Pilots who film indoor tours of shops, workshops and houses need a very small camera drone that carries a stripped action camera past furniture and through narrow gaps. This is a 2.5 inch cinewhoop FPV quadcopter: four guarded rotors, a live video link for the pilot, and a mount for the recording camera. Pilots buy it from dealers, who also repair it at a counter, so crash-damaged parts must come off with hand tools. Owners supply their own battery packs. It flies in dry rooms and travels in a small case, with pack and action camera removed.

The maker is a small drone workshop. It can't cut carbon laminate, and its printers run only rigid filament.

| Item | Target or limit |
|---|---|
| Yearly volume | 300 |
| Full-throttle rotor speed | 36,000 rpm |
| Supply | two-cell pack, 7.4 V, up to 30 g, XT30 connector |
| Full-throttle power | about 150 W, in bursts |
| Thrust | at least twice the laden weight |
| Mass without pack or action camera | at most 75 g |
| Payload | 20 g action camera with two 3 mm fingers and an M3 bolt |
| Pilot's camera | 14 mm wide, M2 threads in its sides; tilt set by hand, level to at least 25° up |
| Case, inside | 135 mm wide, 140 mm long, 75 mm high |
| Firm level landing, laden | 1 m/s, no damage |
| Bump into a flat wall, laden | 3 m/s, no damage |
| Hand force on the battery connector | 30 N, push or pull |
| Repair | propellers, motors and both cameras changed without soldering |

## Design

**Four discs in 135 mm**

The case decides the layout. A 2.5 inch propeller sweeps 63.5 mm. With the discs side by side and 1.5 mm between tips, the motors stand 65 mm apart. Outside each motor axis I need 31.8 mm of blade, about 2.8 mm of clearance and a 2.6 mm guard band, 37.2 mm in all. That makes 65 + 74.4 = 139 mm, too wide. So neighbouring discs must overlap, in two planes, with diagonal partners sharing a plane. I put the motors on a 46 mm square. The diagonal is 65.1 mm, which leaves 1.5 mm between the tips of a pair, and the width falls to 120.4 mm.

Overlap rules out a duct round each propeller, because a duct wall would stand in the neighbour's disc. The guard can only be an open band round the outside.

Each disc comes within 0.8 mm of the craft's centre in plan. With propellers above the plate, there would be nowhere on top for a battery. I hang the motors underneath, so the top stays free and the boards fit between plate and blades.

**How far down the second pair hangs**

The lower pair sits 5 mm below the upper: a 3 mm spacer and a 2 mm motor plate. Where the discs cross, the smallest gap between blades is about 2.6 mm. Without the spacers the drop would be 2 mm and the blades would meet. Three loose sleeves on long M1.4 screws per motor would also give the drop, but a small plate on two M2 screws is easier to handle at a dealer's counter. Three-lobed windows in the main plate let a driver reach the lower motors' screws.

Stock 20 mm hexagon standoffs carry the guard. With 15 mm posts the lower tips would come down level with the guard. With 30 mm posts the upright antenna would reach 77 mm, too high for the case. At 20 mm the plate's top is 33.2 mm above the floor and the antenna's tip 67.1 mm.

**Thrust and current**

The laden craft is about 68 + 30 + 20 = 118 g, or 29.5 g a rotor. I estimate 95 gf a rotor at 36,000 rpm, for 4.3 to 5.5 mN m. The 1103 motor is rated at 4 mN m and 6 at peak, so full throttle is for bursts only. At 8,000 rpm per volt it gives 60/(2π × 8,000) = 1.2 mN m per amp, so 5 A makes the 6 mN m. Speed uses 36,000/8,000 = 4.5 V of the 7.4 V, and the rest covers losses. Four 5 A bridges draw 20 A, or 148 W. The XT30 plug carries 15 A steadily and 30 A at peak.

The propellers press straight on to the 1.5 mm shafts, without gearing. Thrust is under 1 N a rotor, so crashes size the frame, not flight.

**Landing and bumping**

Two feet stand under the side posts, at the ends of the plate's outriggers. I take 0.12 kg at 1 m/s, which is 60 N mm. An outrigger 4.6 mm wide, 2 mm thick and 30 mm long gives 3 × 22,000 × 3.07/30³ = 7.5 N/mm. The pair bends 2.8 mm at 21 N each. The weakest section is the root: 21 × 30/3.07 = 205 MPa, against about 400 MPa for glass epoxy. A 1.6 mm spare hole 27 mm from the post would leave 3.0 mm of width and 21 × 27/2.0 = 284 MPa. With a peak of 1.8 times at its edge, usual for such a hole in bending, that makes 511 MPa, so the outriggers have no spare holes. This ignores the help of the guard. The guard clears the blade tips by at least 1.8 mm in plan, so it can rise past them as the outriggers bend.

For the 3 m/s bump I take 100 g, a stop over 4.6 mm. That is about 120 N on the guard and 20 N on the action camera. Head-on, the cheeks and lens would hit up to 2.5 mm before a nose strip like the tail's. So the nose strip has a bow that stands 8.1 mm ahead of them: 4.6 mm for the stop, and 20 × tan 10° = 3.5 mm because they sit 20 mm higher and the craft flies nose-down. Two prongs in line with the posts carry the bow; 60 N on 4.7 × 1.6 mm is 8 MPa.

Carbon would be lighter and stronger, but this shop can't cut it. A printed PETG plate would be about ten times as flexible. I choose bare FR4, 2 mm for the plates and 1.6 mm for the guard, drilled and routed. Inside corners in the main plate have at least 0.8 mm radius for the cutter.

One guard ring would take a whole 122 × 133 mm piece of sheet and be scrapped after one break. I make four strips, lapped and screwed at the corners, which nest on the sheet and are replaced singly. The side strips lie on the end strips; a nut under each end post makes up the 1.6 mm difference in level.

**Mounts**

At 300 a year a mould for the small mounts doesn't pay, so they are printed in PETG. Two 2 mm cheeks hold the pilot's camera between the nose rails. Its two M2 side screws are both pivot and clamp, and a wedge in the left cheek limits the tilt to 0 to 30°. Without the wedge, a knock could swing the lens down among the upper blades. The action camera sits on a three-fingered fork. The tail mount holds antenna and battery plug, with a screwed clamp below. Cheeks and fork are printed so that the layers run along ears and fingers.

Feet and spacers are turned from 6061-T6. Posts, motors, propellers, the pilot's camera, radio board, connectors and fasteners are bought.

**Boards and wires**

The control board hangs 3.6 mm under the plate on rubber grommets, on its 25.5 mm screw square. I turn it 45° so that each edge faces a motor, with a tongue there for that motor's socket. The radio board hangs below it; its scalloped edges leave the motor plugs reachable from below. The stack's screws end about 2 mm above the upper blades. The upright USB socket stops 0.1 mm below the plate's top, clear of the pack.

Motors, pilot's camera and radio all plug in. Only the battery plug's two wires are soldered to the board, on the bench, with a 100 µF capacitor across the plug.

**Assembly and service**

Antenna and tail mount go on first, then cheeks and fork, upper motors, and lower motors on their plates. The board stack comes up from below, then battery plug, clamp and pilot's camera. Upper propellers go on before lower ones. The guard is built with its posts and feet and held by six screws from above, so it also comes off whole.

**Check**

- Volume, 300: met; no piece made here needs a mould.
- Rotor speed: to be tested under load.
- Supply: 7.4 V and XT30 met. There are 50 mm clear between fork and antenna for the pack. No pair of slots is made for a strap; whether the side windows serve is to be tested, and if they don't, the main plate must get slots.
- Power: met in bursts, 148 W. The board needs the propellers' draught and must not run loaded in still air. There is no fuse, as on other craft of this kind, because one that blew in flight would drop it; a short can burn wires or pack until the plug is pulled. That hazard stays open: I have to find a fuse that carries the 20 A bursts and still clears a short, or ask the dealers whether they take the craft without one. Each motor's processor reads its own heat, and I set it to cut its bridge's power in steps from 100 °C, down to 40%. That still holds the craft up, as a hover takes 3 of the 20 A. The setting is to be tested.
- Thrust: 380/118 = 3.2 times the weight by estimate; to be tested.
- Mass: not shown yet. My tally is about 68 of 75 g with glass-epoxy plates and the nose strip's bow, but without the blade band, whose mass has to be worked out; to be weighed, and again with a blade band.
- Payload: the fork fits and carries 20 g. Being rigid, it doesn't damp vibration; picture quality is to be tested.
- Pilot's camera: met, 0 to 30°.
- Case: met at 120.4 mm wide, 132.4 mm long with the nose strip's bow, and 67.1 mm high when level, or about 71 mm as it rests on its nose.
- Landing at 1 m/s: met by estimate, 205 of about 400 MPa at the outriggers' roots; to be tested. A fall from a table probably breaks the frame.
- Bump at 3 m/s: not met yet. It is about 4 m/s by estimate for the guard strips alone. The posts' lever of about 22 mm on the outriggers and rails is left out, and these may break sooner: 120 × 22 = 2,640 N mm on the two outriggers alone makes 1,320/3.07 = 430 MPa, against about 400. How all six posts share it must be worked out before release, and then tested. From the side, the outriggers' ends lie 5.2 mm inside the strips, but the stop of 4.6 mm and a lean of 22 × tan 10° = 3.9 mm use 8.5 mm. An outrigger's end then strikes the wall, ahead of the blades, so the side strips must stand further out. Head-on, the nose strip's bow hits first, 8.1 mm ahead of the cheeks and lens. The stop and lean behind that figure are guesses, to be checked. A narrow edge striking one spot of a side strip can break it.
- Connector, 30 N: met; the keys in the plug's grips see up to about 11 MPa, against about 40 MPa for printed PETG.
- Repair without soldering: met for propellers, motors and both cameras.

One more trade-off: with feet only at the sides, the craft rests on its nose, tipped 6 to 7°.

Another need is missed. The guard lies below the blades, so it meets walls but doesn't keep fingers out. The strips need an upright band past both blade planes, to stop a hand from the side, and further from the tips than the frame travels in a bump. About 7 g of mass is left for it. A printed band 0.8 mm thick and 11 mm high, held only at the laps, would give way about 5 mm for each newton and let a hand push it into the blades. Its section, its holds between the laps and its distance from the tips have to be worked out together, once the frame's travel has been measured in the bump test.

The model that follows has neither the blade band nor side strips that stand further out, and I hold back its release until it has both.

design.py (build123d, millimetres) builds the pieces and their assembly, and ends with product, the parts list, where each made piece names the folder of its shop programs. Its other words: bodies: what moves as one, the first standing still; joins: how the copies of a body hold; joints: a tree, each at 0 in the pose drawn; holds_by: the pair that keeps a setting, or hand, or load; stops: copies that meet at the end of a range; cables: drawn only; order: each copy with the way it comes from, and how far; show: about six seconds of the product at work; yearly: how many are made in a year; spec: the ratings, loads, sizes and flows of such a product; drives: what moves each axis; tools: tool points with their payload; balances: it walks, flies, swims or balances. Part 1 of 2:

FILE: design.py
"""2.5 inch cinewhoop FPV quadcopter: four inverted motors in two planes under one plate, with a four-strip guard on posts."""

import math

from build123d import *


# ---- Fasteners
M2 = 2.0
M2_PITCH = 0.4
M2_CLEAR = 2.2
M2_CLOSE = 2.1  # in the narrow rails and strips
NUT_AF, NUT_H = 4.0, 1.6  # ISO 4032 M2
NUT_TRAP, NUT_SINK = 4.1, 0.8  # hexagon pockets in the printed mounts
CAP_D, CAP_H = 3.8, 2.0  # ISO 4762 M2
BUTTON_D, BUTTON_H, BUTTON_KEY = 3.7, 1.1, 1.3
WAFER_D, WAFER_H = 4.2, 1.0
CROSS_D, CROSS_H = 3.7, 1.1
M14, M14_PITCH, M14_CLEAR = 1.4, 0.3, 1.5
M14_HEAD_D, M14_HEAD_H = 2.7, 0.8
M3_CLEAR, M3_NUT_TRAP, M3_NUT_SINK = 3.4, 5.7, 1.2  # ISO 4032 M3
FORMING_L, FORMING_PITCH, FORMING_PILOT = 6, 0.9, 1.6  # 2 mm thread-forming screws for plastics

# ---- Posts and levels
PLATE_T = 2.0
GUARD_T = 1.6
POST_AF, POST_L = 3.5, 20.0  # a stock hexagon standoff
POST_THREAD = 7.0
FOOT_D, FOOT_L = 4.0, 7.6  # one under each side post: at rest the craft leans on its nose
SPACER_D, SPACER_L = 4.0, 3.0
EDGE_BREAK = 0.2
SIDE_GUARD_Z = CAP_H + FOOT_L
END_GUARD_Z = SIDE_GUARD_Z - GUARD_T
POST_Z = SIDE_GUARD_Z + GUARD_T
UNDER = POST_Z + POST_L  # underside of the main plate
TOP = UNDER + PLATE_T
DROP = SPACER_L + PLATE_T  # of the lower pair of motors
SIDE_POST_X = 52.2
RAIL_X, END_POST_Y = 12.8, 58.5

# ---- Main plate and motor plates
MOTOR_XY = 23.0
MOTOR_PCD = 6.6  # three M1.4, the mount of 08xx to 11xx motors
LOBE_R, HUNG_LOBE_R = 2.0, 2.5
SHAFT_HOLE = 3.2
ACCESS_D = 2.7
INSIDE_R = 0.8
OUTRIGGER_W, OUTRIGGER_END = 4.6, 55.0
CORE = 23.3  # the middle is a square on its corner, x + y = CORE
ARM = 3.9  # the arms' edges are x - y = +-ARM
RAIL_IN, NOSE_RAIL_OUT, TAIL_RAIL_OUT = 10.7, 14.8, 15.2
RAIL_END = 60.7
RAIL_ROOT_Y = 32.8
TAB_ROOT, TAB_TIP, TAB_END = 3.3, 1.9, 27.3
SPARE_HOLE_D, SPARE_HOLE_AT = 1.6, 25.2
WINDOW_IN, WINDOW_HALF, WINDOW_OUT, WINDOW_SLANT = 7.8, 5.7, 16.0, 17.8
USB_WINDOW_SLANT = 19.0
SLOT_L, SLOT_W, SLOT_EYE = 10.2, 5.6, 7.2
GUSSET_WINDOW = [(14.8, 17.6, INSIDE_R), (18.4, 21.6, INSIDE_R), (16.4, 26.0, INSIDE_R), (14.8, 26.0, INSIDE_R)]
HANGERS = [(20.3, 13.5), (15.4, 29.7)]  # the screws of a motor plate
EAR_R = 2.3
TAIL_SCREW_Y = [25.4, 35.4, 50.8]
MOUNT_SCREW_X, MOUNT_SCREW_Y, MOUNT_REAR_Y = 11.4, -40.3, -25.0
LUG_R = 2.1

# ---- Guard
LAP_XY, LAP_W = 49.4, 5.3
GUARD_IN, GUARD_IN_R = 57.6, 34.0  # nearly a circle about each motor
SIDE_OUT, END_OUT, GUARD_OUT_R = 60.2, 60.9, 30.0
# x, y, corner radius, from the corner's arc to the middle of a strip
SIDE_OUTER = [(SIDE_OUT, 20.0, 40), (59.4, 10.8, 3), (54.4, 0, 3)]
SIDE_INNER = [(GUARD_IN, 18.5, 20), (56.4, 13.5, 1.5), (48.4, 0, 3)]
END_INNER = [(GUARD_IN, 19.5, 20), (56.6, 14.5, 10)]
NOSE_OUT = 71.5  # 8.1 ahead of the cheeks and the lens
NOSE_OUTER = [(END_OUT, 17.5, 3), (NOSE_OUT, 15.2, 3)]
NOSE_WINDOW = (62.2, 68.9, 22.0)  # from, to, width

# ---- Motor, 1103 outrunner
SHAFT_D = 1.5
BASE_T, BASE_D, BASE_LOBE_D = 2.2, 6.0, 3.0
TUBE_D, TUBE_END = 5.0, 6.4
BEARING_D, BEARING_W, BEARING_Z = 4.0, 1.2, (1.2, 5.2)  # 681X
STATOR_D, STATOR_H, STATOR_Z, TEETH = 11.0, 3.0, 3.3, 9
YOKE_D, TOOTH_W, SHOE_T, SLOT_GAP = 6.2, 0.9, 0.4, 0.8
COIL_OVER = 0.8
BELL_D, RING_T, RING_Z, RING_H = 13.5, 0.3, 3.2, 3.2
MAGNET_T, MAGNETS, MAGNET_GAP = 0.8, 12, 0.55
SEAT_Z, SEAT_D = 9.3, 5.0  # the propeller's seat
SHAFT_END = 14.2
LEAD_D, LEAD_PITCH, LEAD_R, LEAD_Z = 0.7, 0.9, 5.0, 1.2
LEAD_BOW = 1.8  # the slack that lets a plug come out

# ---- Propeller, 2.5 x 1.2 inch
HUB_D, HUB_H = 5.6, 5.5
HUB_BORE, HUB_GUIDE, HUB_LEAD_IN = SHAFT_D - 0.01, SHAFT_D + 0.05, 0.3  # pressed on the 1.5 mm shaft
HUB_GRIP = 2.5  # the length that is tight all round, which a thumb can push on
BLADES = 3
EDGE_T, CAMBER = 0.1, 0.04  # the trailing edge; the arch, as a share of the chord
# radius, leading edge, trailing edge, height of the trailing edge, rise to the leading edge, thickness
BLADE_ROWS = [
    (2.0, 1.7, -1.7, 1.2, 2.2, 1.3),
    (5.0, 3.8, -3.3, 0.9, 3.1, 1.0),
    (8.0, 5.0, -4.6, 0.7, 3.3, 0.85),
    (12.0, 5.6, -5.2, 0.7, 3.2, 0.75),
    (16.0, 5.6, -4.4, 0.8, 2.7, 0.65),
    (20.0, 5.1, -3.5, 0.9, 2.0, 0.6),
    (24.0, 4.4, -2.8, 1.1, 1.4, 0.5),
    (28.0, 3.3, -2.4, 1.3, 1.0, 0.45),
    (31.7, 1.8, -2.1, 1.5, 0.6, 0.35),
]

# ---- Flight camera, 14 mm nano size, and its cheeks
CAMERA_W = 14.0
PIVOT_Y, PIVOT_Z = -50.3, TOP - 5.2
TILT, TILT_MAX = 10, 30
CASE_BACK, CASE_SIDE, CASE_FRONT = 1.7, -1.6, -3.6
CAMERA_BOARD_T = 0.8
CAMERA_THREAD = 2.5
LENS_THREAD, LENS_PITCH = 8.0, 0.5  # M8 lens mount
NECK_D, LOCK_D, LENS_D, GLASS_D = 9.4, 11.0, 11.8, 4.0
LOCK_BACK, LOCK_FRONT, LENS_FRONT = -6.5, -8.5, -11.8
CAMERA_PLUG = (4.6, 3.2, 3.0)
CAMERA_PLUG_X, CAMERA_PLUG_Z = 4.3, 5.2
CHEEK_T = 2.0
EAR_T, CHEEK_EAR_R, CHEEK_WEB = 2.0, 2.8, 2.3
REAR_EAR_R = 3.1
GUSSET_OUT, GUSSET_H = 1.5, 3.0  # under the front ear's web
STOP_L, STOP_T = 3.2, 1.2
# y, height over the plate's top, corner radius
CHEEK_OUTLINE = [(-37.9, -4.6, 0.5), (-37.9, -0.4, 0), (-41.9, -0.4, 0), (-43.2, EAR_T, 0.8), (-58.2, EAR_T, 0), (-59.4, -1.8, 1), (-62.9, -2.4, 1),
                 (-63.2, -5.6, 1.5), (-57.0, -9.5, 3), (-45.0, -9.5, 3)]

# ---- Action camera mount: a fork for the two 3 mm fingers of a stripped camera, with an M3 bolt
MOUNT_T, MOUNT_SINK = 3.0, 1.0
MOUNT_FRONT, MOUNT_BACK, MOUNT_BACK_HALF = -37.5, -25.8, 9.5
MOUNT_EAR_R, MOUNT_SINK_D = 2.8, 4.1
FINGER_T, FINGER_GAP, FINGER_R = 2.8, 3.4, 5.0  # 0.2 of play a side, for a rigid print
HINGE_Y, HINGE_H = MOUNT_FRONT + FINGER_R, 11.5
MOUNT_WINDOW = (-35.4, -28.5)

# ---- Tail mount; heights from the plate's top
TAIL_HALF, TAIL_FRONT, TAIL_BACK = 10.5, 22.4, 53.0
TAIL_TOP, TAIL_BOTTOM, TAIL_EDGE_R = 2.3, -6.0, 1.2
TAIL_WALL, FLANGE_T, FLANGE_OUT = 1.7, 2.6, 15.0
BLOCK_FRONT, BLOCK_FRONT_HALF, BLOCK_HORN_Y = 40.2, 5.7, 32.0
BRIDGE_Y, BRIDGE_T = 31.0, 3.0
BRIDGE_END, BRIDGE_CROWN, BRIDGE_DEPTH = 0.8, 4.4, 3.5
SOCKET_Y, SOCKET_D, SOCKET_BOTTOM, SOCKET_TOP, SOCKET_FLOOR = 31.5, 7.0, -0.7, 8.3, 1.2
COAX_HOLE = 2.4
VENT_X = (-6.8, -2.6, 2.6, 6.8)
VENT_ROWS = [(48.2, 2.2), (43.7, 1.5)]  # y, size
XT30_W, XT30_H, XT30_L, XT30_PINS, XT30_CUP = 10.2, 5.2, 10.0, 5.0, 3.0  # XT30U-M
XT30_MOUTH, XT30_Z = 5.5, -1.5
XT30_GROOVE_AT, XT30_GROOVE_L, XT30_GROOVE = 7.75, 2.5, 0.5  # its finger grips, from the mouth
XT30_SHOULDER = 0.8  # takes the push of the battery's plug
POCKET_GAP = 0.2  # a side, round plug, capacitor and antenna
CAPACITOR_D, CAPACITOR_L, CAPACITOR_LEADS = 5.0, 11.0, 2.0
CAPACITOR_Z = XT30_Z - XT30_H / 2 - POCKET_GAP - CAPACITOR_D / 2
CLAMP_T, CLAMP_WALL, CLAMP_LIP = 1.6, 1.2, 1.2
CLAMP_SCREWS = [(side * 8.0, TAIL_BACK - XT30_L / 2) for side in (1, -1)]
SET_SCREW_Z, SET_BOSS_D, SET_BOSS_END = 4.8, 4.2, 7.2  # behind the antenna, from its axis

# ---- Antenna, 5.8 GHz sleeve dipole
SLEEVE_D, SLEEVE_L = 4.3, 14.5
SHRINK_D, SHRINK_L = 2.9, 6.0
WHIP_D, WHIP_L = 0.9, 12.9  # a quarter wave

# ---- Boards, in their own axes, which are turned on the craft
STACK_TURN = 45
STACK_PITCH = 25.5  # the whoop board standard
BOARD_W, BOARD_T, BOARD_HOLE = 31.0, 1.0, 3.0
GROMMET_D, GROMMET_OVER, GROMMET_UNDER = 4.4, 3.6, 2.4
BOARD_Z = UNDER - GROMMET_OVER - BOARD_T
RADIO_T, RADIO_W = 0.8, 29.5
RADIO_Z = BOARD_Z - GROMMET_UNDER - RADIO_T
RADIO_SCALLOP, COAX_SOCKET = 6.0, (5.5, 6.0)
RADIO_PADS = (12.5, -8.0)
TONGUE_W, TONGUE_END, TONGUE_R = 10.0, 18.5, 1.0  # one under each arm, for a motor's socket
BATTERY_PADS, BATTERY_PAD_Y = (8.9, 6.2), 14.0  # plus, minus
USB_Y, USB_W, USB_T, USB_SHELL = 13.4, 7.5, 2.4, 0.25  # micro B
USB_H = 5.5  # its rim stays under the plate's top, where the battery lies
CAMERA_SOCKET = (-12.4, -7.3)
SH_W, SH_L, SH_H, SH_PITCH, SH_PLUG_OUT = 5.0, 4.25, 2.9, 1.0, 1.6  # JST SH, three ways
RADIO_SOCKET = (13.2, -6.0)
SUR_W, SUR_L, SUR_H, SUR_PITCH, SUR_PLUG_OUT = 7.0, 2.7, 1.75, 0.8, 1.0  # JST SUR, six ways
MOTOR_SOCKET_Y = 15.4
FLAT_W, FLAT_L, FLAT_H, FLAT_PITCH, FLAT_PLUG_OUT = 8.6, 4.8, 1.8, 1.8, 0.6  # low 5 A socket, three ways; its plug is laid in from the open face
FLAT_WALL, FLAT_FLOOR = 0.7, 0.4
PLUG_GRIP = 0.04

# x, y, how far it hangs under the main plate, angle of a blade
ROTORS = {"front right": (MOTOR_XY, -MOTOR_XY, 0, -9), "rear right": (MOTOR_XY, MOTOR_XY, DROP, 62),
          "rear left": (-MOTOR_XY, MOTOR_XY, 0, 122), "front left": (-MOTOR_XY, -MOTOR_XY, DROP, 132)}
SIDE_POSTS = [(SIDE_POST_X, 0), (-SIDE_POST_X, 0)]
NOSE_POSTS = [(RAIL_X, -END_POST_Y), (-RAIL_X, -END_POST_Y)]
TAIL_POSTS = [(RAIL_X, END_POST_Y), (-RAIL_X, END_POST_Y)]
END_POSTS = NOSE_POSTS + TAIL_POSTS
LAPS = [(sx * LAP_XY, sy * LAP_XY) for sx in (1, -1) for sy in (1, -1)]
ALL_HANGERS = HANGERS + [(-x, -y) for x, y in HANGERS]
TAIL_SCREWS = [(sx * RAIL_X, y) for sx in (1, -1) for y in TAIL_SCREW_Y]
MOUNT_SCREWS = [(MOUNT_SCREW_X, MOUNT_SCREW_Y), (-MOUNT_SCREW_X, MOUNT_SCREW_Y)]
ON_END = (Align.CENTER, Align.CENTER, Align.MIN)
UPSIDE_DOWN, FACING_BACK = (180, 0, 0), (-90, 0, 0)


def polar(r, angle, about=(0, 0)):
    return (about[0] + r * math.cos(math.radians(angle)), about[1] + r * math.sin(math.radians(angle)))


STACK_SCREWS = [polar(STACK_PITCH / math.sqrt(2), 90 * k) for k in range(4)]


def motor_holes(x, y):
    """One of a motor's three screws points away from the craft's middle."""
    return [polar(MOTOR_PCD / 2, math.degrees(math.atan2(y, x)) + 120 * k, (x, y)) for k in range(3)]


def rounded(corners):
    """A face through corners (x, y, radius), facing +Z."""
    edges, ends = [], []
    for before, (x, y, r), after in zip(corners[-1:] + corners[:-1], corners, corners[1:] + corners[:1]):
        p = Vector(x, y)
        a, b = (Vector(*before[:2]) - p).normalized(), (Vector(*after[:2]) - p).normalized()
        half = math.radians(a.get_angle(b)) / 2
        ends.append((p + a * (r / math.tan(half)), p + (a + b).normalized() * (r / math.sin(half) - r), p + b * (r / math.tan(half))) if r else (p, p, p))
    for (start, middle, end), following in zip(ends, ends[1:] + ends[:1]):
        if start != end:
            edges.append(Edge.make_three_point_arc(start, middle, end))
        if (following[0] - end).length > 1e-6:
            edges.append(Edge.make_line(end, following[0]))
    face = Face(Wire(edges))
    return face if face.normal_at().Z > 0 else -face


def flipped(corners, sx, sy):
    return [(sx * x, sy * y, r) for x, y, r in corners]


# ---------------------------------------------------------------- plates

def lobe_corners(hung):
    """Round a motor, from the arm to the rail; a lobe with a motor plate under it is larger, and has an ear for the hanger."""
    r = HUNG_LOBE_R if hung else LOBE_R
    tip = polar(MOTOR_PCD / 2 + 2 * r, 45, (MOTOR_XY, MOTOR_XY))
    shoulder = polar((tip[1] - (MOTOR_XY - MOTOR_PCD / 2 - r + 0.1)) / math.cos(math.radians(15)), -105, tip)
    throat = polar(3.1 * r, 195, tip)
    ear_x, ear_y = HANGERS[0]
    ear = [(ear_x + EAR_R, ear_y - EAR_R * (1 + math.sqrt(2)), EAR_R), (ear_x + EAR_R, shoulder[1] - 0.8, 1.2)]
    return (ear if hung else [(shoulder[1] + ARM, shoulder[1], 2)]) + [(*shoulder, r), (*tip, r), (*throat, 2)]


def plate_quarter(nose, hung):
    """A quarter of the main plate's outline, from the outrigger's end to the tab."""
    half, crotch, rail_out = OUTRIGGER_W / 2, (CORE + ARM) / 2, NOSE_RAIL_OUT if nose else TAIL_RAIL_OUT
    ear_root = (sum(HANGERS[0]) - EAR_R * math.sqrt(2) + ARM) / 2
    lug_x, flat = MOUNT_SCREW_X - LUG_R, LUG_R / 2
    foot = flat + RAIL_IN - lug_x
    lug = [(x, y - MOUNT_SCREW_Y, LUG_R) for x, y in ((RAIL_IN, foot), (lug_x, flat), (lug_x, -flat), (RAIL_IN, -foot))]
    return [(OUTRIGGER_END, half, 2), (CORE - half, half, 3), (crotch, crotch - ARM, INSIDE_R),
            *([(ear_root, ear_root - ARM, INSIDE_R)] if hung else []), *lobe_corners(hung),
            (rail_out, RAIL_ROOT_Y, 2), (rail_out, RAIL_END, 2), (RAIL_IN, RAIL_END, 2), *(lug if nose else []),
            (RAIL_IN, CORE - RAIL_IN, INSIDE_R), (TAB_ROOT, CORE - TAB_ROOT, 2), (TAB_TIP, TAB_END, 1.8)]


def window(slant):
    return rounded([(WINDOW_IN, -WINDOW_HALF, INSIDE_R), (slant - WINDOW_HALF, -WINDOW_HALF, 1.5), (WINDOW_OUT, WINDOW_OUT - slant, 1.5),
                    (WINDOW_OUT, slant - WINDOW_OUT, 1.5), (slant - WINDOW_HALF, WINDOW_HALF, 1.5), (WINDOW_IN, WINDOW_HALF, INSIDE_R)])


def make_main_plate():
    outline = rounded(plate_quarter(nose=False, hung=True) + flipped(plate_quarter(nose=False, hung=False), -1, 1)[::-1]
                      + flipped(plate_quarter(nose=True, hung=True), -1, -1) + flipped(plate_quarter(nose=True, hung=False), 1, -1)[::-1])
    upper = [(x, y) for x, y, drop, _ in ROTORS.values() if not drop]
    lower = [(x, y) for x, y, drop, _ in ROTORS.values() if drop]
    with BuildPart() as plate:
        extrude(outline, amount=PLATE_T)
        with BuildSketch():
            RectangleRounded(SLOT_L, SLOT_W, INSIDE_R)
            Circle(SLOT_EYE / 2)
            for x, y in lower:  # the driver reaches a lower motor's screws through three lobes
                with Locations((x, y)):
                    Circle(SHAFT_HOLE / 2)
                    with PolarLocations(MOTOR_PCD / 4, 3, math.degrees(math.atan2(y, x))):
                        SlotCenterToCenter(MOTOR_PCD / 2, ACCESS_D)
            for angle in (0, 90, 180, 270):
                add(window(USB_WINDOW_SLANT if angle == 90 else WINDOW_SLANT).rotate(Axis.Z, angle))
            for x, y in upper + lower:
                add(rounded(flipped(GUSSET_WINDOW, x / MOTOR_XY, y / MOTOR_XY)))
        extrude(amount=PLATE_T, mode=Mode.SUBTRACT)
        with Locations(SIDE_POSTS + END_POSTS + TAIL_SCREWS + MOUNT_SCREWS + ALL_HANGERS + STACK_SCREWS + [(0, MOUNT_REAR_Y)]):
            Hole(M2_CLOSE / 2)
        with Locations((0, SPARE_HOLE_AT)):  # in the tail's tab only; the outriggers need their full width
            Hole(SPARE_HOLE_D / 2)
        with Locations(upper):
            Hole(SHAFT_HOLE / 2)
        with Locations([hole for x, y in upper for hole in motor_holes(x, y)]):
            Hole(M14_CLEAR / 2)
    return plate.part


def make_motor_plate():
    """Its origin is the craft's, so that it shares the main plate's sizes."""
    lobe = lobe_corners(True)
    way = 138  # of the outer ear, along the main plate's edge
    nose = polar(EAR_R, way, HANGERS[1])
    outer, inner = polar(EAR_R, way - 90, nose), polar(EAR_R, way + 90, nose)
    heel = polar(5.5, way + 180, inner)
    back = (heel[0], sum(HANGERS[0]) - EAR_R * math.sqrt(2) - heel[0])
    outline = rounded(lobe + [(*outer, EAR_R - 0.1), (*inner, EAR_R - 0.1), (*heel, 2), (*back, 2)])
    with BuildPart() as plate:
        extrude(outline, amount=PLATE_T)
        with Locations(HANGERS):
            Hole(M2_CLOSE / 2)
        with Locations((MOTOR_XY, MOTOR_XY)):
            Hole(SHAFT_HOLE / 2)
        with Locations(motor_holes(MOTOR_XY, MOTOR_XY)):
            Hole(M14_CLEAR / 2)
    return plate.part


def guard_strip(out, outer, inner):
    """A quarter of the guard on the +X side, from one lap screw to the next, with round ends."""
    far, near = (2 * LAP_XY + side * LAP_W / math.sqrt(2) for side in (1, -1))  # the edges at the lap are x + y = far and near
    end = polar(LAP_W / 2, 135, (LAP_XY, LAP_XY))
    half = [*outer[::-1], (out, far - out, GUARD_OUT_R), (*polar(LAP_W / 2, 45, end), LAP_W / 2), (*polar(LAP_W / 2, 225, end), LAP_W / 2),
            (GUARD_IN, near - GUARD_IN, GUARD_IN_R), *inner]
    return rounded(half + [corner for corner in flipped(half, 1, -1)[::-1] if corner[1]])


def make_side_guard():
    strip = guard_strip(SIDE_OUT, SIDE_OUTER, SIDE_INNER)
    with BuildPart() as guard:
        extrude(strip, amount=GUARD_T)
        with Locations((LAP_XY, LAP_XY), (LAP_XY, -LAP_XY), (SIDE_POST_X, 0)):
            Hole(M2_CLEAR / 2)
    return guard.part


def end_strip(outer):
    strip = guard_strip(END_OUT, outer, END_INNER)
    with BuildPart() as guard:
        extrude(strip, amount=GUARD_T)
        with Locations((LAP_XY, LAP_XY), (LAP_XY, -LAP_XY), (END_POST_Y, RAIL_X), (END_POST_Y, -RAIL_X)):
            Hole(M2_CLOSE / 2)
    return guard.part


def make_end_guard():
    return end_strip([])


def make_nose_guard():
    """Its bow meets a wall before the cheeks and the lens do; the bow's prongs are in line with the posts."""
    start, end, width = NOSE_WINDOW
    with BuildPart() as guard:
        add(end_strip(NOSE_OUTER))
        with BuildSketch():
            with Locations(((start + end) / 2, 0)):
                RectangleRounded(end - start, width, INSIDE_R)
        extrude(amount=GUARD_T, mode=Mode.SUBTRACT)
    return guard.part


# ---------------------------------------------------------------- posts, feet and spacers

def make_post():
    with BuildPart() as post:
        Cylinder(POST_AF / math.sqrt(3), POST_L, align=ON_END)
        chamfer(post.edges().filter_by(GeomType.CIRCLE), EDGE_BREAK)
        with BuildSketch():
            RegularPolygon(POST_AF / 2, 6, major_radius=False, rotation=30)
        extrude(amount=POST_L, mode=Mode.INTERSECT)
        with Locations((0, 0, 0), (0, 0, POST_L)):
            Cylinder(M2 / 2, 2 * POST_THREAD, mode=Mode.SUBTRACT)
    return post.part


def sleeve(diameter, length):
    with BuildPart() as tube:
        Cylinder(diameter / 2, length, align=ON_END)
        chamfer(tube.edges().filter_by(GeomType.CIRCLE), EDGE_BREAK)
        Hole(M2_CLEAR / 2)
    return tube.part


def make_foot():
    return sleeve(FOOT_D, FOOT_L)


def make_motor_spacer():
    return sleeve(SPACER_D, SPACER_L)


# ---------------------------------------------------------------- printed mounts; z = 0 is the main plate's top

def cheek():
    inside, outside = CAMERA_W / 2, CAMERA_W / 2 + CHEEK_T
    wall = Plane.YZ.offset(inside) * rounded(CHEEK_OUTLINE)
    with BuildPart() as side:
        extrude(wall, amount=CHEEK_T, dir=(1, 0, 0))
        with BuildSketch():  # front ear, on the rail
            with Locations((RAIL_X, -END_POST_Y)):
                Circle(CHEEK_EAR_R)
            with Locations((outside, -END_POST_Y + CHEEK_EAR_R)):
                Rectangle(RAIL_X - outside, CHEEK_WEB, align=(Align.MIN, Align.MAX))
        extrude(amount=EAR_T)
        with BuildSketch(Plane.XZ.offset(END_POST_Y - CHEEK_EAR_R)):
            Polygon((outside, 0), (outside, -GUSSET_H), (outside + GUSSET_OUT, 0), align=None)
        extrude(amount=CHEEK_WEB)
        with BuildSketch(Plane.XY.offset(-PLATE_T)):  # rear ear, under the rail
            with Locations((MOUNT_SCREW_X, MOUNT_SCREW_Y)):
                Circle(REAR_EAR_R)
                Rectangle(MOUNT_SCREW_X - outside, 2 * REAR_EAR_R, align=(Align.MAX, Align.CENTER))
        extrude(amount=-EAR_T - NUT_SINK)
        with BuildSketch(Plane.XY.offset(-PLATE_T - EAR_T)):
            with Locations((MOUNT_SCREW_X, MOUNT_SCREW_Y)):
                RegularPolygon(NUT_TRAP / 2, 6, major_radius=False, rotation=30)
        extrude(amount=-NUT_SINK, mode=Mode.SUBTRACT)
        with Locations((RAIL_X, -END_POST_Y), (MOUNT_SCREW_X, MOUNT_SCREW_Y)):
            Hole(M2_CLEAR / 2)
        with Locations(Plane.YZ):
            with Locations((PIVOT_Y, PIVOT_Z - TOP)):
                Hole(M2_CLEAR / 2)
    return side.part


def make_right_cheek():
    return cheek()


def make_left_cheek():
    """A wedge behind the camera's board ends the tilt both ways, so that a knock can't swing the camera against a blade."""
    plain, back = cheek(), CASE_BACK + CAMERA_BOARD_T
    ridge = (PIVOT_Y + back, PIVOT_Z - TOP - back * math.tan(math.radians(TILT_MAX / 2)))
    top = polar(STOP_L, 90 - TILT_MAX, ridge)
    with BuildPart() as left:
        add(plain)
        with BuildSketch(Plane.YZ.offset(CAMERA_W / 2)):
            Polygon(ridge, (ridge[0], ridge[1] - STOP_L), (top[0] + 1, ridge[1] - STOP_L), (top[0] + 1, top[1]), top, align=None)
        extrude(amount=-STOP_T)
        mirror(about=Plane.YZ, mode=Mode.REPLACE)
    return left.part


def make_action_mount():
    flank = polar(MOUNT_EAR_R, 18, (MOUNT_SCREW_X, MOUNT_SCREW_Y))
    half = [(MOUNT_BACK_HALF, MOUNT_BACK, 1), (*flank, 0), (MOUNT_SCREW_X - MOUNT_EAR_R, MOUNT_SCREW_Y, 0), (MOUNT_SCREW_X - MOUNT_EAR_R, MOUNT_FRONT, 0.5)]
    base = rounded(half + flipped(half, -1, 1)[::-1])
    pitch = FINGER_T + FINGER_GAP
    with BuildPart() as mount:
        with BuildSketch():
            add(base)
            with Locations(MOUNT_SCREWS + [(0, MOUNT_REAR_Y)]):
                Circle(MOUNT_EAR_R)
            with Locations([(side * pitch / 2, sum(MOUNT_WINDOW) / 2) for side in (1, -1)]):
                Rectangle(FINGER_GAP, MOUNT_WINDOW[1] - MOUNT_WINDOW[0], mode=Mode.SUBTRACT)
        extrude(amount=MOUNT_T)
        with BuildSketch([Plane.YZ.offset(k * pitch) for k in (-1, 0, 1)]):
            with Locations((HINGE_Y, HINGE_H)):
                Circle(FINGER_R)
                Rectangle(2 * FINGER_R, HINGE_H, align=(Align.CENTER, Align.MAX))
                Circle(M3_CLEAR / 2, mode=Mode.SUBTRACT)
        extrude(amount=FINGER_T / 2, both=True)
        with BuildSketch(Plane.YZ.offset(pitch + FINGER_T / 2)):
            with Locations((HINGE_Y, HINGE_H)):
                RegularPolygon(M3_NUT_TRAP / 2, 6, major_radius=False)
        extrude(amount=-M3_NUT_SINK, mode=Mode.SUBTRACT)
        with Locations([(x, y, MOUNT_T) for x, y in MOUNT_SCREWS + [(0, MOUNT_REAR_Y)]]):
            CounterBoreHole(M2_CLEAR / 2, MOUNT_SINK_D / 2, MOUNT_SINK)
    return mount.part


def xt30_section(less=0.0):
    """The XT30 housing: square at the plus side, two corners cut at the minus side."""
    w, h, cut = (XT30_W - less) / 2, (XT30_H - less) / 2, 1.5
    return rounded([(w, -h, 0.3), (w, h, 0.3), (cut - w, h, 0), (-w, h - cut, 0), (-w, cut - h, 0), (cut - w, -h, 0)])


TAIL_FACE = Plane.XZ.offset(-TAIL_BACK)  # sketches on it are extruded toward the nose


def plug_key(side):
    """Lies in the plug's upper (1) or lower (-1) finger grip, and takes the pull of unplugging."""
    with BuildPart() as key:
        with Locations((0, TAIL_BACK - XT30_GROOVE_AT, XT30_Z + side * XT30_H / 2)):
            Box(XT30_W - 2 * XT30_SHOULDER, XT30_GROOVE_L - POCKET_GAP, 2 * XT30_GROOVE)
    return key.part


def make_tail_mount():
    """The plug's pocket is open underneath, so that plug and capacitor go in with their wires soldered on."""
    inner = TAIL_HALF - TAIL_WALL
    arch = [(-TAIL_HALF, BRIDGE_END - BRIDGE_DEPTH), (0, BRIDGE_CROWN - BRIDGE_DEPTH), (TAIL_HALF, BRIDGE_END - BRIDGE_DEPTH),
            (TAIL_HALF, BRIDGE_END), (0, BRIDGE_CROWN), (-TAIL_HALF, BRIDGE_END)]
    key = plug_key(1)
    with BuildPart() as mount:
        with BuildSketch(TAIL_FACE) as section:
            with Locations((0, TAIL_BOTTOM)):
                Rectangle(2 * TAIL_HALF, TAIL_TOP - TAIL_BOTTOM, align=(Align.CENTER, Align.MIN))
            fillet(section.vertices().group_by(Axis.Y)[-1], TAIL_EDGE_R)
        extrude(amount=TAIL_BACK - BLOCK_HORN_Y)
        with BuildSketch():  # the block's hollow front
            with BuildLine():
                Polyline((-BLOCK_FRONT_HALF, BLOCK_FRONT), (BLOCK_FRONT_HALF, BLOCK_FRONT))
                for side in (1, -1):
                    RadiusArc((side * BLOCK_FRONT_HALF, BLOCK_FRONT), (side * (TAIL_HALF - 1), BLOCK_HORN_Y), side * 16)
                Line((1 - TAIL_HALF, BLOCK_HORN_Y), (TAIL_HALF - 1, BLOCK_HORN_Y))
            make_face()
        extrude(amount=-TAIL_BOTTOM, both=True, mode=Mode.SUBTRACT)
        for side in (1, -1):  # side walls, with flanges under the rails
            with BuildSketch(TAIL_FACE):
                with Locations((side * (inner + TAIL_WALL / 2), (TAIL_BOTTOM - PLATE_T) / 2)):
                    Rectangle(TAIL_WALL, -TAIL_BOTTOM - PLATE_T)
                with Locations((side * (inner + FLANGE_OUT) / 2, -PLATE_T - FLANGE_T / 2)):
                    Rectangle(FLANGE_OUT - inner, FLANGE_T)
            extrude(amount=TAIL_BACK - TAIL_FRONT)
        with BuildSketch(Plane.XZ.offset(-BRIDGE_Y)):
            Polygon(*arch, align=None)
        extrude(amount=BRIDGE_T / 2, both=True)
        with Locations((0, SOCKET_Y, SOCKET_BOTTOM)):
            Cylinder(SOCKET_D / 2, SOCKET_TOP - SOCKET_BOTTOM, align=ON_END)
        with Locations(Location((0, SOCKET_Y, SET_SCREW_Z), FACING_BACK)):  # for the antenna's set screw
            Cylinder(SET_BOSS_D / 2, SET_BOSS_END, align=ON_END)
            Cylinder(FORMING_PILOT / 2, SET_BOSS_END, align=ON_END, mode=Mode.SUBTRACT)
        with Locations((0, SOCKET_Y, SOCKET_TOP)):
            CounterBoreHole(COAX_HOLE / 2, SLEEVE_D / 2 + POCKET_GAP, SOCKET_TOP - SOCKET_BOTTOM - SOCKET_FLOOR)
        for over, length in ((POCKET_GAP, XT30_L), (-XT30_SHOULDER, TAIL_BACK - BLOCK_FRONT)):  # the plug's pocket, and the way of its wires
            with BuildSketch(TAIL_FACE):
                with Locations((0, TAIL_BOTTOM)):
                    Rectangle(XT30_W + 2 * over, XT30_Z + XT30_H / 2 + over - TAIL_BOTTOM, align=(Align.CENTER, Align.MIN))
            extrude(amount=length, mode=Mode.SUBTRACT)
        add(key)
        with BuildSketch():
            for y, size in VENT_ROWS:
                with Locations([(x, y) for x in VENT_X]):
                    RectangleRounded(size, size, 0.4)
        extrude(amount=TAIL_TOP, mode=Mode.SUBTRACT)
        with Locations([(x, y, TAIL_BOTTOM) for x, y in CLAMP_SCREWS]):
            Cylinder(FORMING_PILOT / 2, FORMING_L - CLAMP_T + 0.7, align=ON_END, mode=Mode.SUBTRACT)
        with BuildSketch(Plane.XY.offset(-PLATE_T - FLANGE_T)):  # nut pockets, open toward the flange's edge
            with Locations(TAIL_SCREWS):
                RegularPolygon(NUT_TRAP / 2, 6, major_radius=False, rotation=30)
            with Locations([(math.copysign(FLANGE_OUT, x), y) for x, y in TAIL_SCREWS]):
                Rectangle(1, NUT_TRAP / math.sqrt(3) + 0.5)
        extrude(amount=NUT_SINK, mode=Mode.SUBTRACT)
        with Locations(TAIL_SCREWS):
            Hole(M2_CLEAR / 2)
        with Locations(HANGERS[1]):
            Hole(SPACER_D / 2 + 0.3)  # room for a motor spacer
    return mount.part


def make_plug_clamp():
    """Shuts the plug's pocket from below, and carries the capacitor in a trough"""
    bore, length = CAPACITOR_D / 2 + POCKET_GAP, CAPACITOR_L + 2 * POCKET_GAP
    key = plug_key(-1)
    with BuildPart() as clamp:
        with BuildSketch(TAIL_FACE):
            with Locations((0, TAIL_BOTTOM)):
                Rectangle(2 * TAIL_HALF, CLAMP_T, align=(Align.CENTER, Align.MAX))
                Rectangle(XT30_W, XT30_Z - XT30_H / 2 - TAIL_BOTTOM, align=(Align.CENTER, Align.MIN))
        extrude(amount=XT30_L - POCKET_GAP)
        add(key)
        with BuildSketch(TAIL_FACE):
            with Locations((0, CAPACITOR_Z)):
                Circle(bore + CLAMP_WALL)
                Rectangle(XT30_W, XT30_W, align=(Align.CENTER, Align.MAX), mode=Mode.INTERSECT)
        extrude(amount=length + 2 * CLAMP_WALL)
        with BuildSketch(TAIL_FACE.offset(CLAMP_WALL)):
            with Locations((0, CAPACITOR_Z)):
                Circle(bore)
                Rectangle(2 * bore, CAPACITOR_D, align=(Align.CENTER, Align.MIN))
        extrude(amount=length, mode=Mode.SUBTRACT)
        with Locations((0, TAIL_BACK - CLAMP_WALL - length, CAPACITOR_Z - bore + CLAMP_LIP)):  # the leads leave over a low lip
            Box(2 * bore, 2 * CLAMP_WALL, CAPACITOR_D, align=ON_END, mode=Mode.SUBTRACT)
        with Locations(CLAMP_SCREWS):
            Hole(M2_CLEAR / 2)
    return clamp.part


# ---------------------------------------------------------------- propellers; z = 0 is the hub's free end

def blade_section(radius, lead, trail, low, rise, thick, hand):
    """An arched aerofoil across the blade, with a round nose; hand 1 leads toward +Y."""
    at = lambda share, over: Vector(radius, hand * (trail + share * (lead - trail)), low + share * rise + over)
    half, arch = thick / 2 * 4 / 3, CAMBER * (lead - trail) * 9 / 4  # a curve rises 3/4 of the way to two handles, 4/9 to one
    return Wire([Edge.make_bezier(at(0, EDGE_T / 2), at(0.55, arch + half), at(1, half), at(1, 0)),
                 Edge.make_bezier(at(1, 0), at(1, -half), at(0.55, arch - half), at(0, -EDGE_T / 2)),
                 Edge.make_line(at(0, -EDGE_T / 2), at(0, EDGE_T / 2))])


def propeller(hand):
    blade = Solid.make_loft([blade_section(*row, hand) for row in BLADE_ROWS])
    mouth = HUB_GUIDE / 2 + HUB_LEAD_IN
    with BuildPart() as prop:
        Cylinder(HUB_D / 2, HUB_H, align=ON_END)
        with PolarLocations(0, BLADES):
            add(blade)
        with Locations((0, 0, HUB_H)):
            CounterBoreHole(HUB_BORE / 2, HUB_GUIDE / 2, SHAFT_END - SEAT_Z - HUB_GRIP)
        with Locations((0, 0, HUB_H - mouth)):
            Cone(0, mouth, mouth, align=ON_END, mode=Mode.SUBTRACT)
    return prop.part


def make_propeller_ccw():
    return propeller(1)


def make_propeller_cw():
    return propeller(-1)


# ---------------------------------------------------------------- control board

def make_control_board():
    with BuildPart() as board:
        with BuildSketch() as outline:
            RectangleRounded(BOARD_W, BOARD_W, (BOARD_W - STACK_PITCH) / 2)
            for angle in (0, 90):
                Rectangle(2 * TONGUE_END, TONGUE_W, rotation=angle)
            fillet([v for v in outline.vertices() if math.isclose(min(abs(v.X), abs(v.Y)), TONGUE_W / 2)], TONGUE_R)
        extrude(amount=BOARD_T)
        with GridLocations(STACK_PITCH, STACK_PITCH, 2, 2):
            Hole(BOARD_HOLE / 2)
    return board.part


def make_usb_socket():
    def mouth(less):
        w, t = USB_W / 2 - less, USB_T / 2 - less
        return rounded([(-w, -t, 0.4), (w, -t, 0.4), (w, 0.1, 0.3), (w - 1, t, 0.3), (1 - w, t, 0.3), (-w, 0.1, 0.3)])

    shell, room = mouth(0), Pos(0, 0, 2.5) * mouth(USB_SHELL)
    with BuildPart() as socket:
        extrude(shell, amount=USB_H)
        extrude(room, amount=USB_H, mode=Mode.SUBTRACT)
        with Locations((0, -0.3)):
            Box(5, 0.6, USB_H - 1.2, align=ON_END)  # tongue
        with Locations([(side * 2.4, -USB_T / 2, USB_H - 1.8) for side in (1, -1)]):
            Box(0.7, 2 * USB_SHELL, 0.9, mode=Mode.SUBTRACT)  # windows for the plug's latches
    return socket.part


def make_camera_socket():
    """Its mouth faces -X."""
    with BuildPart() as socket:
        Box(SH_L, SH_W, SH_H, align=ON_END)
        with Locations((-1, 0, 0.6)):
            Box(SH_L - 1, SH_W - 1.2, SH_H - 1, align=ON_END, mode=Mode.SUBTRACT)
    return socket.part


def make_lead_plug():
    with BuildPart() as plug:
        with Locations((-1, 0, 0.6)):
            Box(SH_L - 1, SH_W - 1.2 + PLUG_GRIP, SH_H - 1, align=ON_END)
        with Locations((-(SH_L + SH_PLUG_OUT) / 2, 0, 0.3)):
            Box(SH_PLUG_OUT, SH_W - 0.6, SH_H - 0.4, align=ON_END)
    return plug.part


def make_radio_socket():
    """Its mouth faces +X."""
    with BuildPart() as socket:
        Box(SUR_L, SUR_W, SUR_H, align=ON_END)
        with Locations((0.4, 0, 0.3)):
            Box(SUR_L - 0.8, SUR_W - 1.6, SUR_H - 0.6, align=ON_END, mode=Mode.SUBTRACT)
    return socket.part


def make_radio_plug():
    with BuildPart() as plug:
        with Locations((0.4 + SUR_PLUG_OUT / 2, 0, 0.3)):
            Box(SUR_L - 0.8 + SUR_PLUG_OUT, SUR_W - 1.6 + PLUG_GRIP, SUR_H - 0.6, align=ON_END)
    return plug.part


def make_motor_socket():
    """Open toward +Z, and toward +X, where the leads leave."""
    with BuildPart() as socket:
        Box(FLAT_L, FLAT_W, FLAT_H, align=ON_END)
        with Locations((FLAT_WALL, 0, FLAT_FLOOR)):
            Box(FLAT_L, FLAT_W - 2 * FLAT_WALL, FLAT_H, align=ON_END, mode=Mode.SUBTRACT)
    return socket.part


def make_motor_plug():
    with BuildPart() as plug:
        with Locations(((FLAT_WALL + FLAT_PLUG_OUT) / 2, 0, FLAT_FLOOR)):
            Box(FLAT_L - FLAT_WALL + FLAT_PLUG_OUT, FLAT_W - 2 * FLAT_WALL + PLUG_GRIP, FLAT_H - FLAT_FLOOR, align=ON_END)
    return plug.part


def make_grommet():
    """z = 0 is the board's underside."""
    with BuildPart() as grommet:
        with Locations((0, 0, -GROMMET_UNDER)):
            Cylinder(GROMMET_D / 2, GROMMET_UNDER + BOARD_T + GROMMET_OVER, align=ON_END)
        chamfer(grommet.edges().filter_by(GeomType.CIRCLE), 0.4)
        with BuildSketch():
            Circle(GROMMET_D)
            Circle(BOARD_HOLE / 2, mode=Mode.SUBTRACT)
        extrude(amount=BOARD_T, mode=Mode.SUBTRACT)
        Hole(M2_CLOSE / 2)
    return grommet.part


def make_radio_board():
    # Video transmitter and radio receiver on one board, its parts hanging underneath
    with BuildPart() as board:
        with BuildSketch():
            RectangleRounded(RADIO_W, RADIO_W, (RADIO_W - STACK_PITCH) / 2)
            with PolarLocations(RADIO_W / 2, 4):  # the motors' plugs are reached through these
                Circle(RADIO_SCALLOP, mode=Mode.SUBTRACT)
        extrude(amount=RADIO_T)
        with GridLocations(STACK_PITCH, STACK_PITCH, 2, 2):
            Hole(M2_CLEAR / 2)
        # transmitter, amplifier, radio chip, its processor, crystal, ceramic aerial
        for x, y, w, length, h in ((-3.5, 3.5, 6, 6, 0.9), (2, 4.5, 3, 3, 0.8), (3, -3, 4, 4, 0.9), (-3.5, -4, 5, 5, 0.9), (6.5, 1.5, 2, 2.5, 0.6), (8.5, -7, 3.2, 1.6, 1.1)):
            with Locations((x, y, -h)):
                Box(w, length, h, align=ON_END)
        with Locations((*COAX_SOCKET, -1.2)):
            Cylinder(1, 1.2, align=ON_END)  # U.FL socket
    return board.part


# ---------------------------------------------------------------- motor; z = 0 is its mounting face, and the leads leave toward -X

def make_motor_base():
    with BuildPart() as base:
        with BuildSketch():
            Circle(BASE_D / 2)
            with PolarLocations(MOTOR_PCD / 2, 3):
                Circle(BASE_LOBE_D / 2)
        extrude(amount=BASE_T)
        Cylinder(TUBE_D / 2, TUBE_END, align=ON_END)
        with PolarLocations(MOTOR_PCD / 2, 3):
            Cylinder(M14 / 2, BASE_T, align=ON_END, mode=Mode.SUBTRACT)
        Hole(BEARING_D / 2 - 0.4)
        Cylinder(BEARING_D / 2, BEARING_Z[0] + BEARING_W, align=ON_END, mode=Mode.SUBTRACT)
        with Locations((0, 0, BEARING_Z[1])):
            Cylinder(BEARING_D / 2, BEARING_W, align=ON_END, mode=Mode.SUBTRACT)
    return base.part


def make_motor_bearing():
    with BuildPart() as bearing:
        Cylinder(BEARING_D / 2, BEARING_W, align=ON_END)
        Hole(SHAFT_D / 2)
    return bearing.part


def stator_section():
    with BuildSketch() as section:
        Circle(STATOR_D / 2)
        Circle(STATOR_D / 2 - SHOE_T, mode=Mode.SUBTRACT)
        with PolarLocations(STATOR_D / 2, TEETH, 180 / TEETH):
            Rectangle(2, SLOT_GAP, mode=Mode.SUBTRACT)
        with PolarLocations(0, TEETH):
            Rectangle(STATOR_D / 2 - SHOE_T / 2, TOOTH_W, align=(Align.MIN, Align.CENTER))
        Circle(YOKE_D / 2)
        Circle(TUBE_D / 2, mode=Mode.SUBTRACT)
    return section.sketch.moved(Pos(0, 0, STATOR_Z))


def make_motor_stator():
    section = stator_section()
    with BuildPart() as stator:
        extrude(section, amount=STATOR_H)
    return stator.part


def make_motor_winding():
    section = stator_section()
    with BuildPart() as coil:
        for radius, width, over in ((YOKE_D / 2 + 0.05, 1.9, COIL_OVER - 0.2), (STATOR_D / 2 - 0.45, 3.2, COIL_OVER)):
            with BuildSketch(Plane.YZ.offset(radius)):
                with Locations((0, STATOR_Z + STATOR_H / 2)):
                    RectangleRounded(width, STATOR_H + 2 * over, 0.45 * width)
        loft()
    with BuildPart() as winding:
        with PolarLocations(0, TEETH):
            add(coil.part)
        with BuildSketch(Plane.XY.offset(STATOR_Z - 0.5)):  # the wires from coil to coil
            Circle(YOKE_D / 2 + 0.4)
            Circle(TUBE_D / 2, mode=Mode.SUBTRACT)
        extrude(amount=0.4)
        extrude(section, amount=STATOR_H, mode=Mode.SUBTRACT)
    return winding.part


def make_motor_lead_sleeve():
    with BuildPart() as shrink:
        with BuildSketch(Plane.YZ.offset(-LEAD_R)):
            with Locations((0, LEAD_Z)):
                SlotOverall(3 * LEAD_PITCH + 0.2, LEAD_D + 0.4)
        extrude(amount=LEAD_R - 2)
        Cylinder(BASE_D / 2, BASE_T, align=ON_END, mode=Mode.SUBTRACT)
    return shrink.part


def make_motor_ring():
    with BuildPart() as ring:
        with Locations((0, 0, RING_Z)):
            Cylinder(BELL_D / 2, RING_H, align=ON_END)
        Hole(BELL_D / 2 - RING_T)
    return ring.part


def make_motor_magnets():
    """Twelve magnets in their bed of glue."""
    outer = BELL_D / 2 - RING_T
    with BuildPart() as magnets:
        with BuildSketch(Plane.XY.offset(RING_Z)):
            Circle(outer)
            Circle(outer - MAGNET_T, mode=Mode.SUBTRACT)
        extrude(amount=RING_H)
        with Locations((0, 0, RING_Z)):
            with PolarLocations(outer - MAGNET_T / 2, MAGNETS):
                Box(2 * MAGNET_T, MAGNET_GAP, RING_H - 0.3, align=ON_END, mode=Mode.SUBTRACT)
    return magnets.part


def make_motor_cap():
    rim, r = RING_Z + RING_H, BELL_D / 2
    with BuildPart() as cap:
        with BuildSketch(Plane.XZ):
            Polygon((SHAFT_D / 2, TUBE_END + 0.1), (1.2, TUBE_END + 0.1), (1.8, rim + 1.7), (r - 1.1, rim + 1.5), (r - 0.7, rim), (r, rim), (r, rim + 1.6),
                    (r - 0.6, rim + 2.2), (SEAT_D / 2, SEAT_Z - 0.4), (SEAT_D / 2, SEAT_Z), (SHAFT_D / 2, SEAT_Z), align=None)
        revolve(axis=Axis.Z)
        with BuildSketch():  # air windows between three spokes
            with PolarLocations(r - 0.6, 3):
                Ellipse(3.4, 4.4)
            Circle(r - 1.3, mode=Mode.INTERSECT)
        extrude(amount=SEAT_Z, mode=Mode.SUBTRACT)
    return cap.part


def make_motor_shaft():
    with BuildPart() as shaft:
        with Locations((0, 0, 0.2)):
            Cylinder(SHAFT_D / 2, SHAFT_END - 0.2, align=ON_END)
        chamfer(shaft.edges().filter_by(GeomType.CIRCLE), 0.15)
        with Locations((0, 0, BEARING_Z[0] - 0.35)):
            Cylinder(1.3, 0.3, align=ON_END)  # retaining clip
    return shaft.part


# ---------------------------------------------------------------- flight camera; it turns about X and looks toward -Y

def make_camera_case():
    half = CAMERA_W / 2
    with BuildPart() as case:
        with BuildSketch():
            with BuildLine():
                Polyline((-half, CASE_SIDE), (-half, CASE_BACK), (half, CASE_BACK), (half, CASE_SIDE))
                ThreePointArc((half, CASE_SIDE), (0, CASE_FRONT), (-half, CASE_SIDE))
            make_face()
        extrude(amount=half, both=True)
        with BuildSketch(Plane.XZ):
            RectangleRounded(CAMERA_W, CAMERA_W, 1)
        extrude(amount=half, both=True, mode=Mode.INTERSECT)
        with BuildSketch(Plane.XZ):
            Circle(NECK_D / 2)
        extrude(amount=-LOCK_BACK)
        with BuildSketch(Plane.XZ.offset(-CASE_BACK)):
            Circle(LENS_THREAD / 2)
        extrude(amount=CASE_BACK - LOCK_BACK, mode=Mode.SUBTRACT)
        with Locations(Plane.YZ.offset(half), Plane.YZ.offset(-half)):
            Cylinder(M2 / 2, 2 * CAMERA_THREAD, mode=Mode.SUBTRACT)
    return case.part


def make_camera_lens():
    with BuildPart() as lens:
        with BuildSketch():
            Polygon((0, CASE_SIDE), (0, LENS_FRONT + 0.8), (GLASS_D / 2, LENS_FRONT + 0.8), (GLASS_D / 2, LENS_FRONT + 0.5), (LENS_D / 2 - 1.2, LENS_FRONT),
                    (LENS_D / 2 - 0.3, LENS_FRONT), (LENS_D / 2, LENS_FRONT + 0.3), (LENS_D / 2, LOCK_FRONT - 0.3), (LENS_THREAD / 2, LOCK_FRONT - 0.3), (LENS_THREAD / 2, CASE_SIDE), align=None)
        revolve(axis=Axis.Y)
        with BuildSketch(Plane.XZ.offset(-LOCK_BACK)):  # knurled lock ring
            Circle(LOCK_D / 2)
            with PolarLocations(LOCK_D / 2, 48):
                Rectangle(0.35, 0.35, rotation=45, mode=Mode.SUBTRACT)
        extrude(amount=LOCK_BACK - LOCK_FRONT)
    return lens.part


def make_camera_glass():
    with BuildPart() as glass:
        with BuildSketch():
            with BuildLine():
                Polyline((0, LENS_FRONT - 0.2), (0, LENS_FRONT + 0.8), (GLASS_D / 2, LENS_FRONT + 0.8), (GLASS_D / 2, LENS_FRONT + 0.5))
                TangentArc((0, LENS_FRONT - 0.2), (GLASS_D / 2, LENS_FRONT + 0.5), tangent=(1, 0))
            make_face()
        revolve(axis=Axis.Y)
    return glass.part


def make_camera_board():
    with BuildPart() as board:
        with BuildSketch(Plane.XZ.offset(-CASE_BACK)):
            RectangleRounded(CAMERA_W - 0.2, CAMERA_W - 0.2, 0.8)
        extrude(amount=-CAMERA_BOARD_T)
        with Locations((-1.5, CASE_BACK + CAMERA_BOARD_T, -1)):
            Box(7, 1.6, 7)  # video processor
        with Locations((-2.2, CASE_BACK + CAMERA_BOARD_T, 5.8)):
            Box(1, 1.6, 1.6)  # capacitor
    return board.part


def make_camera_plug():
    with BuildPart() as plug:
        with Locations((CAMERA_PLUG_X, CASE_BACK + CAMERA_BOARD_T, CAMERA_PLUG_Z)):
            Box(*CAMERA_PLUG, align=(Align.CENTER, Align.MIN, Align.CENTER))
        chamfer(plug.edges().group_by(Axis.Y)[-1], 0.3)
    return plug.part

# ---------------------------------------------------------------- antenna, battery plug, capacitor

def make_antenna_sleeve():
    with BuildPart() as antenna:
        with BuildSketch(Plane.XZ):
            Polygon((0, 0), (SLEEVE_D / 2 - 0.3, 0), (SLEEVE_D / 2, 0.3), (SLEEVE_D / 2, SLEEVE_L - 1), (SHRINK_D / 2, SLEEVE_L + 0.8),
                    (SHRINK_D / 2 - 0.1, SLEEVE_L + SHRINK_L), (0, SLEEVE_L + SHRINK_L), align=None)
        revolve(axis=Axis.Z)
    return antenna.part


def make_antenna_whip():
    with BuildPart() as whip:
        with Locations((0, 0, SLEEVE_L + SHRINK_L)):
            Cylinder(WHIP_D / 2, WHIP_L, align=ON_END)
    return whip.part


def make_battery_plug():
    """Its mouth is at z = 0, its solder cups point to +Z."""
    housing, mouth = xt30_section(), xt30_section(1.2)
    with BuildPart() as plug:
        extrude(housing, amount=XT30_L)
        extrude(mouth, amount=XT30_MOUTH, mode=Mode.SUBTRACT)
        with Locations([(0, side * XT30_H / 2, XT30_GROOVE_AT) for side in (1, -1)]):
            Box(XT30_W, 2 * XT30_GROOVE, XT30_GROOVE_L, mode=Mode.SUBTRACT)
        with Locations((0, 0, 1)):
            with GridLocations(XT30_PINS, 1, 2, 1):
                Cylinder(1, XT30_L + XT30_CUP - 1, align=ON_END)
    return plug.part


def make_capacitor():
    with BuildPart() as can:
        Cylinder(CAPACITOR_D / 2, CAPACITOR_L, align=ON_END)
        fillet(can.edges().filter_by(GeomType.CIRCLE), 0.4)
    return can.part


# ---------------------------------------------------------------- screws and nuts

def screw(d, length, head_d, head_h, crown, key=None):
    """A screw with a hexagon socket of size key, or a cross recess; crown is the radius of the head's edge."""
    with BuildPart() as part:
        Cylinder(d / 2, length, align=(Align.CENTER, Align.CENTER, Align.MAX))
        chamfer(part.edges().sort_by(Axis.Z)[0], 0.12 * d)
        Cylinder(head_d / 2, head_h, align=ON_END)
        fillet(part.edges().sort_by(Axis.Z)[-1], crown)
        with BuildSketch(Plane.XY.offset(head_h)):
            if key:
                RegularPolygon(key / 2, 6, major_radius=False)
            else:
                Rectangle(0.58 * head_d, 0.14 * head_d)
                Rectangle(0.14 * head_d, 0.58 * head_d)
        extrude(amount=-min(0.75 * head_h, 1.1), mode=Mode.SUBTRACT)
    return part.part


def make_button_screw(length):
    return screw(M2, length, BUTTON_D, BUTTON_H, 0.8, BUTTON_KEY)


def make_cross_screw(length):
    return screw(M2, length, CROSS_D, CROSS_H, 0.6)


def make_hanger_screw():
    return screw(M2, 10, WAFER_D, WAFER_H, 0.4, BUTTON_KEY)


def make_foot_screw():
    return screw(M2, 14, CAP_D, CAP_H, 0.2, 1.5)


def make_motor_screw():
    return screw(M14, 4, M14_HEAD_D, M14_HEAD_H, 0.4)


def make_nut():
    with BuildPart() as nut:
        Cylinder(NUT_AF / math.sqrt(3), NUT_H, align=ON_END)
        chamfer(nut.edges().filter_by(GeomType.CIRCLE), 0.25)
        with BuildSketch():
            RegularPolygon(NUT_AF / 2, 6, major_radius=False, rotation=30)
        extrude(amount=NUT_H, mode=Mode.INTERSECT)
        Hole(M2 / 2)
    return nut.part


# ---------------------------------------------------------------- places

def at(points, z, turn=(0, 0, 0)):
    return [Location((x, y, z), turn) for x, y in points]


MOTORS = [Pos(x, y, UNDER - drop) * Rot(0, 0, math.degrees(math.atan2(y, x))) * Rot(*UPSIDE_DOWN) for x, y, drop, _ in ROTORS.values()]
PROPELLERS = [Location((x, y, UNDER - drop - SEAT_Z - HUB_H), (0, 0, angle)) for x, y, drop, angle in ROTORS.values()]
MOTOR_SCREWS = [Pos(*hole, TOP - drop) for x, y, drop, _ in ROTORS.values() for hole in motor_holes(x, y)]
BOARD = Location((0, 0, BOARD_Z), (0, 0, STACK_TURN))
RADIO = Location((0, 0, RADIO_Z), (0, 0, STACK_TURN))
SOCKET = BOARD * Pos(*CAMERA_SOCKET, BOARD_T)
LINK = BOARD * Pos(*RADIO_SOCKET, BOARD_T)
MOTOR_SOCKETS = [Rot(0, 0, math.degrees(math.atan2(y, x))) * Location((MOTOR_SOCKET_Y, 0, BOARD_Z), UPSIDE_DOWN) for x, y, _, _ in ROTORS.values()]
CAMERA = Location((0, PIVOT_Y, PIVOT_Z), (-TILT, 0, 0))
PIVOTS = [Location((side * (CAMERA_W / 2 + CHEEK_T), PIVOT_Y, PIVOT_Z), (0, side * 90, 0)) for side in (1, -1)]
ANTENNA = Pos(0, SOCKET_Y, TOP + SOCKET_BOTTOM + SOCKET_FLOOR)
BATTERY_PLUG = Location((0, TAIL_BACK, TOP + XT30_Z), (90, 0, 0))
CAPACITOR = Location((0, TAIL_BACK - CLAMP_WALL - POCKET_GAP, TOP + CAPACITOR_Z), (90, 0, 0))
SET_SCREW = Location((0, SOCKET_Y + SLEEVE_D / 2 + FORMING_L, TOP + SET_SCREW_Z), FACING_BACK)

if __name__ == "__main__":
    motor_plate, side_guard, end_guard = make_motor_plate(), make_side_guard(), make_end_guard()
    post, foot, spacer, grommet, nut = make_post(), make_foot(), make_motor_spacer(), make_grommet(), make_nut()
    ccw, cw = make_propeller_ccw(), make_propeller_cw()
    base, bearing, stator, winding, lead_sleeve = make_motor_base(), make_motor_bearing(), make_motor_stator(), make_motor_winding(), make_motor_lead_sleeve()
    ring, magnets, cap, shaft = make_motor_ring(), make_motor_magnets(), make_motor_cap(), make_motor_shaft()
    pivot_screw, guard_screw, frame_screw, mount_screw, stack_screw = (make_button_screw(length) for length in (4, 5, 6, 8, 12))
    post_screw, hanger_screw, foot_screw, motor_screw = make_cross_screw(8), make_hanger_screw(), make_foot_screw(), make_motor_screw()
    forming_screw, motor_socket, motor_plug = make_cross_screw(FORMING_L), make_motor_socket(), make_motor_plug()
    assembly = Compound(children=[
        Pos(0, 0, UNDER) * make_main_plate(),  # Main plate-1
        *[Location((0, 0, UNDER - DROP), (0, 0, angle)) * motor_plate for angle in (0, 180)],  # Motor plate
        *[Location((0, 0, SIDE_GUARD_Z), (0, 0, angle)) * side_guard for angle in (0, 180)],  # Side guard
        Location((0, 0, END_GUARD_Z), (0, 0, 90)) * end_guard,  # End guard-1
        Location((0, 0, END_GUARD_Z), (0, 0, 270)) * make_nose_guard(),  # Nose guard-1
        *[place * post for place in at(SIDE_POSTS + END_POSTS, POST_Z)],  # Post
        *[place * foot for place in at(SIDE_POSTS, CAP_H)],  # Foot
        *[place * spacer for place in at(ALL_HANGERS, UNDER - SPACER_L)],  # Motor spacer
        Pos(0, 0, TOP) * make_right_cheek(),  # Right cheek-1
        Pos(0, 0, TOP) * make_left_cheek(),  # Left cheek-1
        Pos(0, 0, TOP) * make_action_mount(),  # Action camera mount-1
        Pos(0, 0, TOP) * make_tail_mount(),  # Tail mount-1
        Pos(0, 0, TOP) * make_plug_clamp(),  # Plug clamp-1
        *[place * ccw for place in PROPELLERS[0::2]],  # Propeller CCW
        *[place * cw for place in PROPELLERS[1::2]],  # Propeller CW
        BOARD * make_control_board(),  # Control board-1
        Pos(0, USB_Y, BOARD_Z + BOARD_T) * make_usb_socket(),  # USB socket-1
        SOCKET * make_camera_socket(),  # Camera socket-1
